We build rack-mounted network switches and need a shielded metal cage, with cooling, for four SFP+ plug-in modules side by side behind the front panel.
It is a mid-priced part, bought on cost once it meets the standards.

1. Volume: 100,000 a year. The maker is a stamping shop that buys strip in its final temper, cannot harden parts, and cannot punch slots narrower than the sheet's thickness.
2. Bays (SFF-8432): pitch 14.25 mm, 14.0 ±0.1 wide, 8.95 ±0.15 high. Modules are 13.55 wide and 8.55 to 8.70 high, and reach 47.5 behind their shoulder, which stops 7.7 ahead of the board's edge.
3. Modules are swapped by hand, power on: at most 18 N in and 12.5 N out, for 100 matings.
4. A latched module holds against a 90 N cable pull. The post under it is a triangle, 2.65 wide at its front face, 2.6 long and 0.65 high, and starts 2.5 behind the shoulder. The module's bail releases it by pressing the cage's latch down.
5. Each module gives off up to 2.5 W, to be passed to indoor fan air moving front to rear at 2 m/s, whatever its neighbours' heights.
6. Panel opening: 58.45 × 10.4 mm, lower edge 0.4 below the board's top, outer face 4.9 ahead of the board's edge. Ground the cage to all four edges, with contacts at most 8 mm apart.
7. The cage goes on after soldering, without solder, into 26 plated holes of 1.05 mm in a 1.5 mm board. The rear row is 41.6 behind the board's edge. Seen from the front, holes lie 2.1, 12.1, 22.1 and 32.1 ahead of it along the right-hand side, and 7.1, 17.1, 27.1 and 37.1 along the other four bay boundaries. Bays from the right have one rear hole (middle), two (±4.8), one, two.
8. Each bay covers a connector 11.2 wide, 9.2 long and 5.4 high, starting 30.9 behind the board's edge.
9. The lid is 19 mm above the board. Other components start 1.5 behind the rear row. Mass: 35 g at most.

## Design

**One sheet between two bays**

The pitch settles the layout first. Bays 14.0 wide at 14.25 leave 0.25 mm between them. Four separate cages would put two walls there, and even in 0.25 sheet that needs a pitch of 14.5. So I use one shell over all four bays, with three single dividers of 0.25 sheet.

The shell is roof, sides and rear wall in one folding. With 0.25 of air over the board and a 0.25 floor, the bay runs from 0.5 to 9.45 above the board, and the roof's top is at 9.7. The panel opening then leaves 0.3 over the roof and 0.65 under the floor.

Shell and dividers are half-hard nickel silver, yield 450 MPa, which folds to an inside radius of one thickness. Their lower edges carry the 26 pins. Each pin has an eye 1.2 wide, which closes as it enters its 1.05 hole and grips without solder. Feet 1.8 wide beside the pins stand on the board.

**A latch that clears both post and board**

Each bay needs a spring tongue in the floor, with a hole for the module's post. The tongue is 5.1 wide, rooted 10 behind the mouth, and rises slightly into the bay so that it follows the module's underside. A lip bent down at 30 degrees meets the post. But it drops only 1.1 × sin 30° = 0.55 and the post is 0.65 high, so the post butts against the lip's end instead of pressing it down, and modules may not latch. The lip must reach lower than the post before the floor's stamping tool is released.

The post bends the tongue about 0.75 at the hole's front edge, 7.9 from the root. The stress is 3Etd/2L² = 3 × 110,000 × 0.25 × 0.75 / (2 × 7.9²), about 500 MPa. The full release stroke of 0.85 gives about 560. Nickel silver at 450 would stay bent, so the floor cannot come from the shell's strip. I make it a separate stamping in spring-temper phosphor bronze, yield 650 MPa, with inside bend radii of 0.5.

Under the 90 N pull the tongue is in tension. Beside the hole 2.0 mm of width remains, so 90 / (2.0 × 0.25) is about 180 MPa. The pull must reach the board without loading the snaps that hold the floor up. The floor's slots therefore bear with their rear ends on the feet of walls and dividers. The worst bay has five such feet. Shared equally, that is 18 N on 0.25 × 0.25, or 288 MPa.

Six ears hold the floor up, snapping over lances on the shell's sides. Behind 34 mm the floor is open for the connectors, and a sloping apron in each bay closes the step down to the board.

**Heat from modules of different heights**

A plain roof would leave 0.4 mm of air above a module, so something must touch it. One sink across all four bays would rest on the tallest module and stand 0.15 off the lowest. Over a contact face of 243 mm², that gap is 0.00015 / (0.026 × 0.000243) = 24 K/W, or 59 K at 2.5 W. Each bay therefore gets its own sink, riding on its own module.

The sink's pad hangs 0.75 into the bay through a roof window. A module of 8.55 lifts it 0.35, and one of 8.70 lifts it 0.5. A 30-degree ramp on the pad's front edge starts the lift. An entering module pushes the sink back against the window's rear edge, where the pad's square face still overlaps the sheet by 0.2 at a lift of 0.5. On the way out the ramp would climb the front edge, so a roof tab 1.2 high stops the base instead.

The sinks are aluminium 6063. One is 1.26 cm³, or 3.4 g; four in copper would weigh 45 g, over the limit for the whole cage. At 400,000 a year I extrude them. A profile drawn lengthwise would give fins along the air, but pad ramps and spring ledges would all need milling. Drawn crosswise, the profile has ten ribs, ledges, pad and ramps at once. Slitting the ribs lengthwise then opens them to the air and leaves 40 pins of 1.0 × 1.45. The gaps between ribs are 1.95 wide and 5.1 deep, inside the usual extrusion limit of three to one; the sink stands 6.5 above the roof. The pad's sides are milled back to a width of 10.3, and its face is skimmed flat.

**Holding four sinks down separately**

A single spring frame over all the sinks would let one module's lift change the load on the next. I use four clips of 0.2 stainless 304, three-quarter hard, yield 930 MPa. A toe hooks under a bridge raised from the roof, and two windows snap over lances on the rear wall. At rest this keeps everything within 0.5 mm of the rear pin row.

One tongue presses the sink's front ledge and two press the rear one. All are formed 3.5 degrees past their seats, so an empty bay's sink does not rattle. I estimate 5 N at 0.35 of lift, 7 N with friction at the rear feet, and 10 N on the tallest module; this is to be tested. The clip's rails stop the sink at a lift of 0.75. Two notched forks at the front can seat optional light pipes.

**Grounding the mouth**

Fingers cut from the 0.25 walls would be simplest. In separate 0.05 phosphor bronze I estimate 400 MPa at the panel's squeeze of 0.24 to 0.29. Stress grows with thickness, so wall-thick fingers would see five times that. Separate strips therefore hem round the mouth, with fingers 2.3 wide at a pitch of 2.7. The modules' shoulders stop on these hems.

The roof takes 21 fingers and each side three. Under the floor the latches leave 8.35 between them, room for three fingers but not four. Each outer end has room for one. Without that corner finger the gap round the panel's corner would be 12.6 mm; with it, the longest gap is 7.25.

**Putting it together**

The dividers go up into the roof's slots, and the floor follows over their pins until its ears snap. Each divider's front tab is folded on the roof. Its other roof tabs are staked flush, because the sinks lie there, and its floor tabs get heads 0.12 high in the 0.25 over the board. The finger strips slide on and are laser spot welded through the mouth. The cage is then nickel plated as a whole. Sinks drop in, and each clip is hooked in front, swung down and snapped behind.

**Against the brief**

- Volume and maker: met in layout; slots are never narrower than their sheet, and no part is hardened. Cost: not costed; the maker's price is needed before release.
- Bays: met, 14.0 × 8.95 at 14.25. The hems take 0.05 a face at the mouth, leaving 13.95 × 8.85 in the outer bays. The least allowed is 13.9 × 8.80, so the drawing must hold the bays to −0.05. The shoulder stops 7.7 ahead of the board, and a module's end clears the rear wall by 1.7.
- 18 N in: missed while the post butts against the lip; to be tested once it no longer does. 12.5 N out, 100 matings: to be tested.
- 90 N pull: met in the tongue, at 180 MPa of 650; the sharing between the feet and the pins' grip in the board are to be tested. Release: to be tested; the tongue passes only 0.1 under the post, and has nothing to spare at the panel's lower edge.
- 2.5 W a module: to be tested. The pins' sides and the base between them give about 1,440 mm²; at an assumed 50 W/m²K the sink runs 2.5 / (50 × 0.00144) = 35 K above the air. The buyer has yet to give the air's temperature and the modules' case limit.
- Panel contacts: met, 7.25 mm of 8 at the widest.
- Board holes: met in position and width; the press-in force, perhaps 500 N, is to be tested.
- Connector: met; the floor and aprons end more than 3 mm before it, and 1.4 stays free beside and behind it.
- Lid, at 19: met, 16.2 at rest, 16.7 on the tallest module, 16.95 with a sink levered to its stop. Rear, at 1.5: met on modules, 0.5 at rest and 0.33 + 0.5 × 7.4 / (2 × 2.55) = 1.1 on the tallest, whose lift bows the clip's rear tongues backwards; a levered sink brings about 1.4, to be measured before release. Mass: met, about 30 g of 35.

Some weak spots are unsolved. The slits beside each latch, 0.4 × 10, stay open under the module; their leakage is to be measured. A fully pressed latch just reaches the panel's lower edge, so a panel further forward needs a notch under each latch. As nothing is left for tolerances, I must ask the buyer for that notch, 6 wide and 0.8 deep, in this panel too. On the tallest module, friction may bring the clip's rear tongues just to yield, and a module levered upwards may set them by about 0.1; that leaves about 0.05 of their preload, to be tested before the clip's tool is made. The cage itself comes off only by pushing its pins out from below.

design.py (build123d, millimetres) builds the pieces and their assembly, and ends with product, the parts list, where each made piece names the folder of its shop programs. Its other words: bodies: what moves as one, the first standing still; joins: how the copies of a body hold; joints: a tree, each at 0 in the pose drawn; flexible: thin and springy; stops: copies that meet at the end of a range; order: each copy with the way it comes from, and how far; show: about six seconds of the product at work; stands: false if it is held, hung or bolted down; mounted: what a wall, door or bench holds; set: formed after fitting; bends: pressed aside as the other moves; part_of: the larger machine; limbs: a latch, tab or flap that bends as part of its piece; yearly: how many are made in a year; spec: the ratings, loads, sizes and flows of such a product; turn: leaves its place by turning.

FILE: design.py
"""1x4 SFP+ press-fit cage with EMI fingers and four riding heat sinks."""
from functools import partial
from math import cos, radians, sin, tan

from build123d import *


# Shell, floor and divider: x = 0 at the mouth, z = 0 on the host board. Sink and clip: z = 0 on the roof.
# Punched corners have a radius of about 0.13, and are drawn sharp

TEMPER = {"nickel silver": "C7701 half hard, yield 450 MPa", "phosphor bronze": "C5210 spring temper, yield 650 MPa",
          "stainless steel 304": "three-quarter hard to ASTM A666, yield 930 MPa"}

# Bays for SFP+ modules (SFF-8432)
PORTS, PITCH = 4, 14.25
T, R = 0.25, 0.25  # sheet, inside bend radius
BAY_H, BAY_L = 8.95, 49.0
MODULE_H = 8.55
FLOOR_Z = 0.5  # top of the floor
ROOF_Z = FLOOR_Z + BAY_H
TOP = ROOF_Z + T
SIDE_Y = PORTS * PITCH / 2  # middle of a side wall
REAR_X = BAY_L + T / 2  # middle of the rear wall
PORT_YS = [(i - (PORTS - 1) / 2) * PITCH for i in range(PORTS)]
DIVIDER_YS = [y + PITCH / 2 for y in PORT_YS[:-1]]
PLAY = 0.05  # a side, round tabs

# Eye-of-the-needle pins for plated holes of 1.05, in the staggered rows of the SFP host board (INF-8074).
# The board's edge lies 41.6 before the rear wall's pins, 7.5 behind the mouth
PIN_PITCH = 10
PIN_XS = {s: [REAR_X - first + PIN_PITCH * i for i in range(4)] for s, first in ((1, 37.1), (-1, 32.1))}  # by side; the dividers as +y
REAR_PIN_YS = [y + dy for y, dys in zip(PORT_YS, [(0,), (-4.8, 4.8)] * 2) for dy in dys]
PIN_L, PIN_W, PIN_NECK, PIN_TIP, PIN_R = 2.4, 1.35, 0.8, 0.4, 1.2  # 1.2 over the rounded flanks
NECK_L, EYE_Z, EYE_L, EYE_W = 0.2, -1.05, 1.4, 0.5
STANDOFF_W = 1.8
PIN_SIDE = [(PIN_NECK / 2, 0), (PIN_NECK / 2, -NECK_L), (PIN_W / 2, EYE_Z), (PIN_TIP / 2, -PIN_L)]

# EMI fingers. The panel's opening is 10.4 high from 0.4 under the board's top (INF-8074) and 58.45 wide,
# and its outer face lies 2.6 behind the mouth; it presses each finger by about 0.25
# A panel that stands further forward, or is cut less deep, takes a notch 6 wide and 0.8 deep under each latch
FOIL = 0.05
FINGER_PITCH, FINGER_SLIT, SLIT_X = 2.7, 0.4, 0.9
FINGER_ROOT, FINGER_CREST, FINGER_TIP, FINGER_H = 1.35, 2.6, 5.35, 1.0
TOP_FINGER_H = 0.6  # the opening leaves 0.3 over the roof and 0.65 under the floor
BAND_RISE = 8  # degrees: the band stands off the wall, so that a finger springs all the way from its hem
ROOT_R, CREST_R = 0.3, 1.3
HEM_L = 0.55
MOUTH_X = -T / 2 - FOIL  # front of the hems, where a module's shoulder stops
FINGER_PRELOAD = 2  # degrees, so that the tips bear on the cage
TOP_FINGERS, SHORT_FINGERS = 21, 3
CORNER_Y = 26.5

# Shell
WINDOW_X, WINDOW_L, WINDOW_W = 34, 26, 10.5
ROOF_L, ROOF_Y = BAY_L - R, SIDE_Y - T / 2 - R  # the roof's flat, up to its bends
RELIEF = 0.25  # beside bends
FLAP_L, FLAP_H = 2.5, ROOF_Z - R - RELIEF  # the rear wall's flaps lap over the side walls and shut the corners
LANCE_W, LANCE_L, LANCE_RISE = 2, 2, 10  # catches, 0.35 proud
SIDE_LANCE_Z, REAR_LANCE_Z = 5.5, 3.8  # their roots: rising for the floor, hanging for the clips
BRIDGE_X, BRIDGE_L, BRIDGE_W, BRIDGE_H = 11.5, 5.6, 0.7, 0.65  # over the clips' front toes
STOP_W, STOP_H, STOP_SLIT, STOP_PLAY = 1.3, 1.2, 0.3, 0.15  # a tab before each sink, higher than any lift

# Floor
FLOOR_R = 2 * T  # inside bend radius
EAR_W, EAR_TOP = 4, 8.5
EAR_XS = {s: [8, *[x + PIN_PITCH / 2 for x in xs[:2]]] for s, xs in PIN_XS.items()}
EAR_PRELOAD = 1.5  # degrees, so that the ears hug the side walls
FLOOR_L = EAR_XS[-1][-1] + EAR_W / 2  # open behind this for the host's connectors (SFF-8083)
KEY_XS = {s: [x - PLAY for x in xs if x < FLOOR_L] for s, xs in PIN_XS.items()}  # slots whose rear ends take the latches' pull to the standoffs
CATCH_W, CATCH_L = LANCE_W + 0.4, LANCE_L + 0.2  # windows for the lances
EAR_CATCH_Z = SIDE_LANCE_Z + LANCE_L + PLAY - CATCH_L / 2
APRON_X, APRON_W, APRON_ANGLE = FLOOR_L + 0.2, 13.4, 20  # turned down onto the board, to shut the connector's chamber
LATCH_W, LATCH_ROOT, LATCH_SLIT = 5.1, 10, 0.4
LATCH_KNEE, LATCH_RISE = LATCH_ROOT - 1, 1.2  # from here the tongue rises so many degrees into the bay, and follows the module's underside
LATCH_LIP_X, LATCH_LIP_L, LATCH_LIP_ANGLE = 0.9, 1.1, 30
LATCH_SWING = 7  # degrees, to z = -0.2 at the hole: clear of the board, and 0.1 under the post of a module that lies on the hems
POST_FACE, POST_PLAY = 2.5, 0.25  # the module's post of 2.65 x 2.6 x 0.65 begins this far behind its shoulder (SFF-8432)
POST_X, POST_L, POST_W, POST_R = MOUTH_X + POST_FACE - POST_PLAY, 4.0, 3.5, 0.35  # the hole for it

# Divider
TAB_XS, TAB_W = [7.9 + 12 * i for i in range(4)], 2.5
FLOOR_TAB_XS = EAR_XS[1]
FOLD_L, TAB_R = 0.9, 0.3
HEAD_W, HEAD_H = 0.7, 0.12  # staked under the floor, clear of the board
SLOT_W, SLOT_EXTRA = T + 2 * PLAY, 0.4
FOLD_SLOT_W = 2 * T  # wider toward the fold, for its radius
LUG_H = 2  # in a slit of the rear wall
HEM_NOTCH_L, HEM_NOTCH_H = 0.8, 0.2

# Heat sink
SINK_X, SINK_L, SINK_W = 13, 36, 13.9  # 0.35 between neighbours, which float 0.1 each way
BASE_H, SINK_H = 1.4, 6.5  # the base meets the clip's rails before the pad leaves its window
SAW_STEP = 0.05  # the saw cuts stop this far above the extruded grooves
FIN_X, FIN_L, FIN_W = 16.7, 1.0, 1.45
FIN_COLUMNS, FIN_PITCH_X, FIN_ROWS, FIN_PITCH_Y = 10, 2.95, 4, 3.3
PAD_W, PAD_H = WINDOW_W - 0.2, 1.0
PAD_FRONT, PAD_REAR = WINDOW_X - WINDOW_L / 2 + 0.4, WINDOW_X + WINDOW_L / 2 - 0.2  # the roof's tab stops it before the window's front edge
FRONT_RAMP, REAR_RAMP, RAMP_ANGLE = PAD_H - T, 0.3, 30  # heights; above the rear one a square face stays in the window
LIFT = MODULE_H - (BAY_H + T - PAD_H)  # how far a module on the floor raises the sink
MOST_LIFT = LIFT + 0.15  # on the tallest module

# Clip
CLIP_T, CLIP_R = 0.2, 0.3  # strip, inside bend radius
CLIP_W = 12.9
CLIP_Z = 2.3  # middle of the rails
CLIP_X, WALL_KNEE_Z, CLIP_SLOPE = 10.5, 1.1, 42  # the front wall stands upright to its knee and slopes from there, heights
CLIP_REAR, CLIP_SKIRT = BAY_L + T + CLIP_T / 2, -9
RAIL_Y = 5.85
RAIL_END_Y, TAPER_X, REAR_TAPER_X = 5.3, 14.5, 45.6
LIP_X, LIP_L, LIP_H, LIP_Y = 13.6, 31.2, 0.65, CLIP_W / 2 + CLIP_R + CLIP_T / 2
FORK_X, FORK_Y, FORK_W, FORK_TOP, FORK_NOTCH = 11.9, 3.25, 3.4, 3.7, 2.2  # seats for optional light pipes
FRONT_SILL, REAR_SILL = 2, 1.6  # where the front and rear walls end between rails and tongues
TOE_X, TOE_W, TOE_Z = BRIDGE_X + BRIDGE_W / 2, BRIDGE_L - 2 * BRIDGE_H - 2 * PLAY, BRIDGE_H - T - CLIP_T / 2  # under the roof's bridge
FLANGE_X = BRIDGE_X - BRIDGE_W / 2  # the flange beside the toe stops against the bridge
FRONT_TONGUE_W, REAR_TONGUE_W, REAR_TONGUE_Y = 2, 1.5, 4
REAR_ROOT = -4.8  # the rear tongues spring from here
SEAM = 0.3  # parts the rear wall, so that each rail is folded on its own
CLIP_CATCH_W = LANCE_W + 0.2  # windows for the rear wall's lances
CLIP_CATCH_Z = REAR_LANCE_Z - LANCE_L - TOP + CATCH_L / 2
FRONT_TONGUE_Z, FRONT_BROW_X, FRONT_HEEL_X, FRONT_TIP_X = 3.2, 12.95, 15.3, 16.2
REAR_TONGUE_Z, REAR_BROW_X, REAR_HEEL_X, REAR_TIP_X = 2.6, 48.3, 46.8, 45.7
# The tongues press the sink on a module, and seat it on the roof when the bay is empty
FRONT_PRELOAD, REAR_PRELOAD, SKIRT_PRELOAD = 3.5, 3.5, 1  # degrees that tongues and rear wall are bent past their seats
FOOT_Z = BASE_H + CLIP_T / 2
RAIL_EDGE = [(FORK_X + T, RAIL_END_Y), (TAPER_X, RAIL_Y), (REAR_TAPER_X, RAIL_Y), (REAR_TAPER_X + RAIL_Y - RAIL_END_Y, RAIL_END_Y)]


def on_slope(z):
    """The point at height z in the middle of the clip's sloping wall."""
    return CLIP_X + (z - WALL_KNEE_Z) / tan(radians(CLIP_SLOPE)), z


def finger_line(height):
    """The middle of a finger, from where it leaves the hem to its tip."""
    rise, r = radians(BAND_RISE), (T + FOIL) / 2
    x, z = -r * sin(rise), r * cos(rise) - T / 2
    return [(x, z), (FINGER_ROOT, z + (FINGER_ROOT - x) * tan(rise)), (FINGER_CREST, height), (FINGER_TIP, FOIL / 2)]


# Middle lines of the bent sections
SHELL_LINE = [(-SIDE_Y, 0), (-SIDE_Y, TOP - T / 2), (SIDE_Y, TOP - T / 2), (SIDE_Y, 0)]
FLOOR_MID = FLOOR_Z - T / 2
EAR_LINES = {s: [(s * ROOF_Y - s, FLOOR_MID), (s * (SIDE_Y + T), FLOOR_MID), (s * (SIDE_Y + T), EAR_TOP)] for s in (-1, 1)}
FLAP_LINE = [(REAR_X - FLAP_L, -SIDE_Y - T), (REAR_X, -SIDE_Y - T), (REAR_X, SIDE_Y + T), (REAR_X - FLAP_L, SIDE_Y + T)]
STOP_X = SINK_X - STOP_PLAY - T / 2
STOP_ROOT = STOP_X - R - T / 2
STOP_LINE = [(STOP_ROOT - T, TOP - T / 2), (STOP_X, TOP - T / 2), (STOP_X, TOP + STOP_H)]
STOP_GAP_L = STOP_H + 2 * T + STOP_SLIT  # the opening that the tab is cut from
APRON_Z = T / 2 * cos(radians(APRON_ANGLE))
APRON_LINE = [(FLOOR_L - 1, FLOOR_MID), (APRON_X, FLOOR_MID), (APRON_X + (FLOOR_MID - APRON_Z) / tan(radians(APRON_ANGLE)), APRON_Z)]
LATCH_LIP_Z = FLOOR_MID + (LATCH_KNEE - LATCH_LIP_X) * tan(radians(LATCH_RISE))
LATCH_LINE = [(LATCH_LIP_X - LATCH_LIP_L * cos(radians(LATCH_LIP_ANGLE)), LATCH_LIP_Z - LATCH_LIP_L * sin(radians(LATCH_LIP_ANGLE))),
              (LATCH_LIP_X, LATCH_LIP_Z), (LATCH_KNEE, FLOOR_MID), (LATCH_ROOT, FLOOR_MID)]
FOLD_LINE = [(0, -T), (0, 1.5 * T), (FOLD_L, 1.5 * T)]
WALL_MID = on_slope((WALL_KNEE_Z + CLIP_Z) / 2)
FRAME_LINE = [(TOE_X, TOE_Z), (CLIP_X, TOE_Z), on_slope(WALL_KNEE_Z), on_slope(CLIP_Z), (CLIP_REAR, CLIP_Z), (CLIP_REAR, CLIP_SKIRT)]
FORK_KNEE = on_slope(WALL_KNEE_Z + (FORK_X - CLIP_X) * tan(radians(CLIP_SLOPE)))
FRONT_TONGUE = [WALL_MID, FORK_KNEE, (FORK_X, FRONT_TONGUE_Z), (FRONT_BROW_X, FRONT_TONGUE_Z), (FRONT_HEEL_X, FOOT_Z), (FRONT_TIP_X, FOOT_Z)]
REAR_TONGUE = [(CLIP_REAR, REAR_ROOT), (CLIP_REAR, REAR_TONGUE_Z), (REAR_BROW_X, REAR_TONGUE_Z), (REAR_HEEL_X, FOOT_Z), (REAR_TIP_X, FOOT_Z)]


def bent(points, r=R, t=T):
    """Section of bent sheet about its middle line."""
    with BuildSketch() as section:
        with BuildLine():
            FilletPolyline(*points, radius=r + t / 2)
        trace(line_width=t)
    return section.sketch


def eye_pin():
    with BuildSketch() as pin:
        Polygon(*[(-u, z) for u, z in PIN_SIDE], *PIN_SIDE[::-1], align=None)
        fillet(pin.vertices().group_by(Axis.Y)[1], PIN_R)
        with Locations((0, EYE_Z)):
            SlotOverall(EYE_L, EYE_W, rotation=90, mode=Mode.SUBTRACT)
    return pin.sketch


def wall_foot(end, pin_xs):
    """What a side wall or divider has below the floor's top: skirt, standoffs and pins."""
    with BuildSketch() as foot:
        with Locations((FLOOR_L + PLAY, 0)):
            Rectangle(end - FLOOR_L - PLAY, FLOOR_Z, align=Align.MIN)
        with Locations(*[(x, 0) for x in pin_xs]):
            Rectangle(STANDOFF_W, FLOOR_Z, align=(Align.CENTER, Align.MIN))
            add(eye_pin())
    return foot.sketch


def lance():
    """A catch that rises along x out of a wall whose middle plane is z = 0."""
    with BuildPart() as catch:
        with BuildSketch(Plane.XZ):
            add(bent([(-T, 0), (0, 0), (LANCE_L * cos(radians(LANCE_RISE)), LANCE_L * sin(radians(LANCE_RISE)))]))
        extrude(amount=LANCE_W / 2, both=True)
    return catch.part


def bridge():
    """Outside of a bridge along y, on a face at z = 0."""
    with BuildPart() as form:
        with BuildSketch(Plane.YZ):
            Trapezoid(BRIDGE_L, BRIDGE_H, 45, align=(Align.CENTER, Align.MIN))
        extrude(amount=BRIDGE_W / 2, both=True)
    return form.part


def make_shell():
    with BuildPart() as shell:
        # roof and side walls, notched for the floor's ears
        with BuildSketch(Plane.YZ):
            add(bent(SHELL_LINE))
            Rectangle(3 * SIDE_Y, FLOOR_Z, align=(Align.CENTER, Align.MIN), mode=Mode.SUBTRACT)
        extrude(amount=ROOF_L)
        for s in (-1, 1):
            with BuildSketch(Plane.XZ.offset(-s * SIDE_Y)):
                add(wall_foot(ROOF_L, PIN_XS[s]))
            extrude(amount=T / 2, both=True)
            with Locations(*[(x, s * SIDE_Y, 0) for x in EAR_XS[s]]):
                Box(EAR_W + 4 * PLAY, 2 * T, 2 * (FLOOR_Z + FLOOR_R), mode=Mode.SUBTRACT)
        # rear wall, with its flaps, its pins and the slits for the dividers
        with BuildSketch(Plane.XZ):
            add(bent([(ROOF_L - 1, TOP - T / 2), (REAR_X, TOP - T / 2), (REAR_X, 0)]))
        extrude(amount=ROOF_Y, both=True)
        with Locations(*[(BAY_L, s * SIDE_Y, ROOF_Z) for s in (-1, 1)]):
            Box(2 * (R + RELIEF), T + 2 * (R + RELIEF), 2 * (R + RELIEF), mode=Mode.SUBTRACT)
        with BuildSketch():
            add(bent(FLAP_LINE))
        extrude(amount=FLAP_H)
        with BuildSketch(Plane.YZ.offset(BAY_L)):
            with Locations(*[(y, 0) for y in REAR_PIN_YS]):
                add(eye_pin())
        extrude(amount=T)
        with Locations(*[(REAR_X, y, 0) for y in DIVIDER_YS]):
            Box(2 * T, SLOT_W, 2 * (LUG_H + PLAY), mode=Mode.SUBTRACT)
        # windows and stops for the sinks, slots for the dividers' tabs
        with BuildSketch(Plane.XY.offset(ROOF_Z)):
            with Locations(*[(WINDOW_X, y) for y in PORT_YS]):
                Rectangle(WINDOW_L, WINDOW_W)
            with Locations(*[(STOP_ROOT + STOP_GAP_L / 2, y) for y in PORT_YS]):
                Rectangle(STOP_GAP_L, STOP_W + 2 * STOP_SLIT)
            with Locations(*[(TAB_XS[0], y + (FOLD_SLOT_W - SLOT_W) / 2) for y in DIVIDER_YS]):
                SlotOverall(TAB_W + FOLD_SLOT_W, FOLD_SLOT_W)
            with Locations(*[(x, y) for x in TAB_XS[1:] for y in DIVIDER_YS]):
                SlotOverall(TAB_W + SLOT_EXTRA, SLOT_W)
        extrude(amount=T, mode=Mode.SUBTRACT)
        with BuildSketch(*[Plane.XZ.offset(y) for y in PORT_YS]):
            add(bent(STOP_LINE))
        extrude(amount=STOP_W / 2, both=True)
        # catches for the floor and for the clips' rear walls
        with Locations(*[Plane((x, s * SIDE_Y, SIDE_LANCE_Z), (0, 0, 1), (0, s, 0)) for s in (-1, 1) for x in EAR_XS[s]],
                       *[Plane((REAR_X, y + s * REAR_TONGUE_Y, REAR_LANCE_Z), (0, 0, -1), (1, 0, 0)) for y in PORT_YS for s in (-1, 1)]):
            Box(LANCE_L, LANCE_W, T, align=(Align.MIN, Align.CENTER, Align.CENTER), mode=Mode.SUBTRACT)
            add(lance())
        # bridges for the clips' toes, hollow underneath
        with Locations(*[(BRIDGE_X, y, TOP) for y in PORT_YS]):
            add(bridge())
            with Locations((0, 0, -T)):
                add(bridge(), mode=Mode.SUBTRACT)
    return shell.part


def make_floor():
    with BuildPart() as floor:
        with BuildSketch(Plane.XY.offset(FLOOR_Z - T)):
            Rectangle(FLOOR_L, 2 * SIDE_Y + T, align=(Align.MIN, Align.CENTER))
            with Locations(*[(x, s * SIDE_Y) for s in (-1, 1) for x in EAR_XS[s]]):
                Rectangle(EAR_W + 2 * LATCH_SLIT, T + 2 * (FLOOR_R + RELIEF), mode=Mode.SUBTRACT)
            with Locations(*[(x, s * SIDE_Y) for s in (-1, 1) for x in KEY_XS[s]]):
                Rectangle(STANDOFF_W + 2 * PLAY, SLOT_W, mode=Mode.SUBTRACT)
        extrude(amount=T)
        # ears that snap on the shell
        for s in (-1, 1):
            with BuildSketch(*[Plane.YZ.offset(x) for x in EAR_XS[s]]):
                add(bent(EAR_LINES[s], FLOOR_R))
            extrude(amount=EAR_W / 2, both=True)
            with Locations(*[(x, s * (SIDE_Y + T), EAR_CATCH_Z) for x in EAR_XS[s]]):
                Box(CATCH_W, 2 * T, CATCH_L, mode=Mode.SUBTRACT)
        # slots for the dividers, openings for the latches
        with BuildSketch():
            with Locations(*[(x, y) for x in KEY_XS[1] for y in DIVIDER_YS]):
                Rectangle(STANDOFF_W + 2 * PLAY, SLOT_W)
            with Locations(*[(x, y) for x in FLOOR_TAB_XS for y in DIVIDER_YS]):
                SlotOverall(TAB_W + SLOT_EXTRA, SLOT_W)
            with Locations(*[(0, y) for y in PORT_YS]):
                Rectangle(2 * LATCH_ROOT, LATCH_W + LATCH_SLIT)
                with GridLocations(0, LATCH_W + LATCH_SLIT, 1, 2):
                    SlotOverall(2 * LATCH_ROOT + LATCH_SLIT, LATCH_SLIT)
        extrude(amount=FLOOR_Z, mode=Mode.SUBTRACT)
        # aprons and latch tongues
        for line, width in ((APRON_LINE, APRON_W), (LATCH_LINE, LATCH_W)):
            with BuildSketch(*[Plane.XZ.offset(y) for y in PORT_YS]):
                add(bent(line, FLOOR_R))
            extrude(amount=width / 2, both=True)
        with BuildSketch() as holes:
            with Locations(*[(POST_X, y) for y in PORT_YS]):
                Polygon((0, POST_W / 2), (0, -POST_W / 2), (POST_L, 0), align=None)
            fillet(holes.vertices(), POST_R)
        extrude(amount=LATCH_LIP_Z + T, mode=Mode.SUBTRACT)
    return floor.part


def fold_tab(done):
    """Stands on a divider's edge at z = 0, passes through the roof and is folded flat on it."""
    with BuildPart() as tab:
        with BuildSketch(Plane.YZ):
            if done:
                add(bent(FOLD_LINE))
            else:
                Rectangle(T, bent(FOLD_LINE).area / T - T, align=(Align.CENTER, Align.MIN))
        extrude(amount=TAB_W / 2, both=True)
        across, along = (Axis.Z, Axis.Y) if done else (Axis.Y, Axis.Z)
        fillet(tab.edges().filter_by(across).group_by(along)[-1], TAB_R)
    return tab.part


def stub_length(head_h):
    """Of a tab before it is staked."""
    return SLOT_W + HEAD_W * head_h / T


def stake_tab(done, head_h):
    """Stands on a divider's edge at z = 0 and is upset until it fills its slot: flush, or with a head."""
    with BuildPart() as tab:
        with BuildSketch(Plane.YZ):
            Rectangle(*((SLOT_W, T) if done else (T, stub_length(head_h))), align=(Align.CENTER, Align.MIN))
            if done and head_h:
                with Locations((0, T + head_h / 2)):
                    Rectangle(HEAD_W, head_h)
        extrude(amount=TAB_W / 2, both=True)
    return tab.part


def make_divider(done=True):
    with BuildPart() as divider:
        with BuildSketch(Plane.XZ):
            with Locations((0, FLOOR_Z)):
                Rectangle(BAY_L - PLAY, BAY_H, align=Align.MIN)
            add(wall_foot(BAY_L - PLAY, PIN_XS[1]))
            with Locations((BAY_L - PLAY, 0)):
                Rectangle(T + PLAY, LUG_H, align=Align.MIN)
            with Locations((0, FLOOR_Z), (0, ROOF_Z)):
                Rectangle(2 * HEM_NOTCH_L, 2 * HEM_NOTCH_H, mode=Mode.SUBTRACT)
        extrude(amount=T / 2, both=True)
        with Locations((TAB_XS[0], 0, ROOF_Z)):
            add(fold_tab(done))
        # the tabs between the sinks end flush with the roof
        with Locations(*[(x, 0, ROOF_Z) for x in TAB_XS[1:]]):
            add(stake_tab(done, 0))
        with Locations(*[Pos(x, 0, FLOOR_Z) * Rot(0, 180, 0) for x in FLOOR_TAB_XS]):
            add(stake_tab(done, HEAD_H))
    return divider.part

def finger_strip(count, height):
    """Hemmed round a wall's edge at x = 0; the wall's outer face is z = 0."""
    with BuildPart() as strip:
        with BuildSketch(Plane.XZ):
            with BuildLine():
                FilletPolyline(*finger_line(height), radius=[ROOT_R + FOIL / 2, CREST_R + FOIL / 2])
                hem = CenterArc((0, -T / 2), (T + FOIL) / 2, 90 + BAND_RISE, 180 - BAND_RISE)
                Line(hem @ 1, hem @ 1 + (HEM_L, 0))
            trace(line_width=FOIL)
        extrude(amount=(count * FINGER_PITCH - FINGER_SLIT) / 2, both=True)
        if count > 1:
            with BuildSketch():
                with Locations((SLIT_X + FINGER_TIP / 2, 0)), GridLocations(0, FINGER_PITCH, 1, count - 1):
                    SlotOverall(FINGER_TIP, FINGER_SLIT)
            extrude(amount=2 * height, mode=Mode.SUBTRACT)
    return strip.part


def make_top_fingers():
    return finger_strip(TOP_FINGERS, TOP_FINGER_H)


def make_short_fingers():
    return finger_strip(SHORT_FINGERS, FINGER_H)


def make_corner_finger():
    return finger_strip(1, FINGER_H)


def make_heat_sink():
    with BuildPart() as sink:
        with Locations((SINK_X, 0)):
            Box(SINK_L, SINK_W, BASE_H, align=(Align.MIN, Align.CENTER, Align.MIN))
        with Locations(*[(FIN_X + i * FIN_PITCH_X, 0) for i in range(FIN_COLUMNS)]):
            Box(FIN_L, SINK_W, BASE_H + SAW_STEP, align=(Align.MIN, Align.CENTER, Align.MIN))
            with GridLocations(0, FIN_PITCH_Y, 1, FIN_ROWS):
                Box(FIN_L, FIN_W, SINK_H, align=(Align.MIN, Align.CENTER, Align.MIN))
        # pad, with a ramp at each end
        with BuildSketch(Plane.XZ):
            run = 1 / tan(radians(RAMP_ANGLE))
            Polygon((PAD_FRONT, 0), (PAD_FRONT, FRONT_RAMP - PAD_H), (PAD_FRONT + FRONT_RAMP * run, -PAD_H),
                    (PAD_REAR - REAR_RAMP * run, -PAD_H), (PAD_REAR, REAR_RAMP - PAD_H), (PAD_REAR, 0), align=None)
        extrude(amount=PAD_W / 2, both=True)
    return sink.part


def make_clip():
    strip = partial(bent, r=CLIP_R, t=CLIP_T)
    with BuildPart() as clip:
        # frame: toe, front wall, rails and rear wall
        with BuildSketch(Plane.XZ):
            add(strip(FRAME_LINE))
        extrude(amount=CLIP_W / 2, both=True)
        with BuildSketch(Plane.XY.offset(FRONT_SILL)):
            half = [(CLIP_X, RAIL_END_Y), *RAIL_EDGE, (CLIP_REAR + T, RAIL_END_Y)]
            Polygon(*[(x, -y) for x, y in half], *half[::-1], align=None)
        extrude(amount=CLIP_Z, mode=Mode.SUBTRACT)
        with Locations((CLIP_REAR, 0, REAR_SILL)):
            Box(2 * T, 2 * RAIL_END_Y, CLIP_Z, align=(Align.CENTER, Align.CENTER, Align.MIN), mode=Mode.SUBTRACT)
        # in the rear wall: the seam, slits beside the tongues and windows for the shell's catches
        with BuildSketch(Plane.YZ.offset(CLIP_REAR)):
            Rectangle(SEAM, -2 * CLIP_SKIRT)
            with GridLocations(2 * REAR_TONGUE_Y, 0, 2, 1):
                with Locations((0, REAR_ROOT)):
                    Rectangle(2 * (RAIL_END_Y - REAR_TONGUE_Y), CLIP_Z - REAR_ROOT, align=(Align.CENTER, Align.MIN))
                with Locations((0, CLIP_CATCH_Z)):
                    Rectangle(CLIP_CATCH_W, CATCH_L)
        extrude(amount=T, both=True, mode=Mode.SUBTRACT)
        # the front flange, cut back beside the toe
        with Locations(*[(FLANGE_X, s * (TOE_W + CLIP_W) / 2, TOE_Z) for s in (-1, 1)]):
            Box(BRIDGE_L, CLIP_W, 2 * CLIP_T, align=(Align.MIN, Align.CENTER, Align.CENTER), mode=Mode.SUBTRACT)
        # lips that stiffen the rails
        with BuildSketch(Plane.YZ.offset(LIP_X)):
            for s in (-1, 1):
                add(strip([(s * (CLIP_W / 2 - T), CLIP_Z), (s * LIP_Y, CLIP_Z), (s * LIP_Y, CLIP_Z + LIP_H)]))
        extrude(amount=LIP_L)
        # forks
        with BuildSketch(Plane.XZ.offset(FORK_Y), Plane.XZ.offset(-FORK_Y)):
            add(strip([WALL_MID, FORK_KNEE, (FORK_X, FORK_TOP)]))
        extrude(amount=FORK_W / 2, both=True)
        with Locations(*[Plane.YZ.shift_origin((0, s * FORK_Y, FORK_TOP)).offset(FORK_X) for s in (-1, 1)]):
            Cylinder(FORK_NOTCH / 2, 2 * T, mode=Mode.SUBTRACT)
        # spring tongues
        with BuildSketch(Plane.XZ):
            add(strip(FRONT_TONGUE))
        extrude(amount=FRONT_TONGUE_W / 2, both=True)
        with BuildSketch(Plane.XZ.offset(REAR_TONGUE_Y), Plane.XZ.offset(-REAR_TONGUE_Y)):
            add(strip(REAR_TONGUE))
        extrude(amount=REAR_TONGUE_W / 2, both=True)
    return clip.part


def strip_of(material, finish="nickel"):
    return {"material": material, "temper": TEMPER[material], "finish": finish}


if __name__ == "__main__":
    divider, short, corner, sink, clip = make_divider(), make_short_fingers(), make_corner_finger(), make_heat_sink(), make_clip()
    board = Pos(0, 0, PIN_L)
    assembly = Compound(children=[
        board * make_shell(),  # Shell-1
        board * make_floor(),  # Floor-1
        *[board * Pos(0, y, 0) * divider for y in DIVIDER_YS],  # Divider
        board * Pos(0, 0, TOP) * make_top_fingers(),  # Top fingers-1
        *[board * Pos(0, s * (SIDE_Y + T / 2), FLOOR_Z + BAY_H / 2) * Rot(-90 * s, 0, 0) * short for s in (-1, 1)],  # Short fingers
        *[board * Pos(0, y, FLOOR_Z - T) * Rot(180, 0, 0) * short for y in DIVIDER_YS],  # Short fingers
        *[board * Pos(0, s * CORNER_Y, FLOOR_Z - T) * Rot(180, 0, 0) * corner for s in (-1, 1)],  # Corner finger
        *[board * Pos(0, y, TOP) * sink for y in PORT_YS],  # Heat sink
        *[board * Pos(0, y, TOP) * clip for y in PORT_YS],  # Clip
    ])

BAYS = range(1, PORTS + 1)
product = {
    "name": "1x4 SFP+ cage with heat sinks",
    "yearly": 100000,
    "part_of": "network switch",
    "stands": False,
    "mounted": ["Shell-1", "Divider-1", "Divider-2", "Divider-3"],
    "pieces": {
        "Shell": {"folder": "shell", **strip_of("nickel silver")},
        "Floor": {"folder": "floor", **strip_of("phosphor bronze")},
        "Divider": {"folder": "divider", **strip_of("nickel silver"), "set": True},
        "Top fingers": {"folder": "top_fingers", **strip_of("phosphor bronze"), "flexible": True},
        "Short fingers": {"folder": "short_fingers", **strip_of("phosphor bronze"), "flexible": True},
        "Corner finger": {"folder": "corner_finger", **strip_of("phosphor bronze"), "flexible": True},
        "Heat sink": {"folder": "heat_sink", "material": "aluminium 6063-T6", "finish": "aluminium"},
        "Clip": {"folder": "clip", **strip_of("stainless steel 304", "stainless steel"), "flexible": True},
    },
    "bodies": {"cage": ["Shell-1"], **{f"sink {n}": [f"Heat sink-{n}"] for n in BAYS}},
    "joins": [
        ["Floor-1", "Shell-1", "snap"],
        # the front tab is folded on the roof, the others are upset in their slots, before the cage is welded and plated
        *[[f"Divider-{n}", wall, "stake"] for n in (1, 2, 3) for wall in ("Shell-1", "Floor-1")],
        # laser spot welds on the hems' inner legs, made through the mouth
        *[[strip, "Shell-1", "weld"] for strip in ("Top fingers-1", "Short fingers-1", "Short fingers-2")],
        *[[strip, "Floor-1", "weld"] for strip in ("Short fingers-3", "Short fingers-4", "Short fingers-5", "Corner finger-1", "Corner finger-2")],
        # hooked under the roof's bridge in front, and snapped over two lances behind
        *[[f"Clip-{n}", "Shell-1", "snap"] for n in BAYS],
    ],
    # a sink also tips as a module enters, and a module levered against the roof lifts it 0.75, up to the clip's rails
    "joints": [{"name": f"lift {n}", "type": "slide", "on": "cage", "moves": f"sink {n}", "at": [WINDOW_X, y, PIN_L + TOP],
                "axis": [0, 0, 1], "range": [0, round(MOST_LIFT, 2)]} for n, y in zip(BAYS, PORT_YS)],
    "stops": [{"joint": f"lift {n}", "at": 0, "between": [f"Heat sink-{n}", "Shell-1"]} for n in BAYS],
    "bends": [[f"Clip-{n}", f"Heat sink-{n}"] for n in BAYS],
    "limbs": [{"name": f"latch {n}", "of": "Floor-1", "box": [[-1, y - (LATCH_W + LATCH_SLIT) / 2, -1], [LATCH_KNEE, y + (LATCH_W + LATCH_SLIT) / 2, 1.5]],
               "at": [LATCH_KNEE, y, FLOOR_MID], "axis": [0, -1, 0], "range": [0, LATCH_SWING]} for n, y in zip(BAYS, PORT_YS)],
    "order": [
        {"put": ["Shell-1"]},
        {"put": ["Divider-1", "Divider-2", "Divider-3"], "from": [0, 0, -1], "travel": 15},
        {"put": ["Floor-1"], "from": [0, 0, -1], "travel": 12},
        {"put": ["Top fingers-1", *[f"Short fingers-{n}" for n in range(1, 6)], "Corner finger-1", "Corner finger-2"], "from": [-1, 0, 0], "travel": 10},
        *[{"put": [f"Heat sink-{n}"], "from": [0, 0, 1], "travel": 10} for n in BAYS],
        *[{"put": [f"Clip-{n}"], "turn": {"at": [FLANGE_X + BRIDGE_W, 0, PIN_L + TOP + BRIDGE_H - T], "axis": [0, -1, 0], "angle": 16},
           "path": [[-1.2, 0, 0], [0, 0, 15]]} for n in BAYS],
    ],
    "show": [step for n in BAYS for step in (
        {"move": {f"lift {n}": round(LIFT, 2)}, "seconds": 0.4}, {"move": {f"latch {n}": LATCH_SWING}, "seconds": 0.3}, {"move": {f"latch {n}": 0}, "seconds": 0.2})]
    + [{"move": {f"latch {n}": LATCH_SWING for n in BAYS}, "seconds": 0.8}, {"move": {f"{j} {n}": 0 for n in BAYS for j in ("latch", "lift")}, "seconds": 1.2}],
    "spec": {
        "mates": [["Shell-1", "SFP cage"]], "size": [50, 59, 18.6], "grams": 30,
        "air": {"in": [-1, 0, 0], "watts": 10, "rise": 15, "m_s": 2},
        "loads": [{"on": "Floor-1", "newtons": 90, "way": [-1, 0, 0], "at": [POST_X, PORT_YS[0], PIN_L + LATCH_LIP_Z]}],  # a pull on a latched module
    },
}
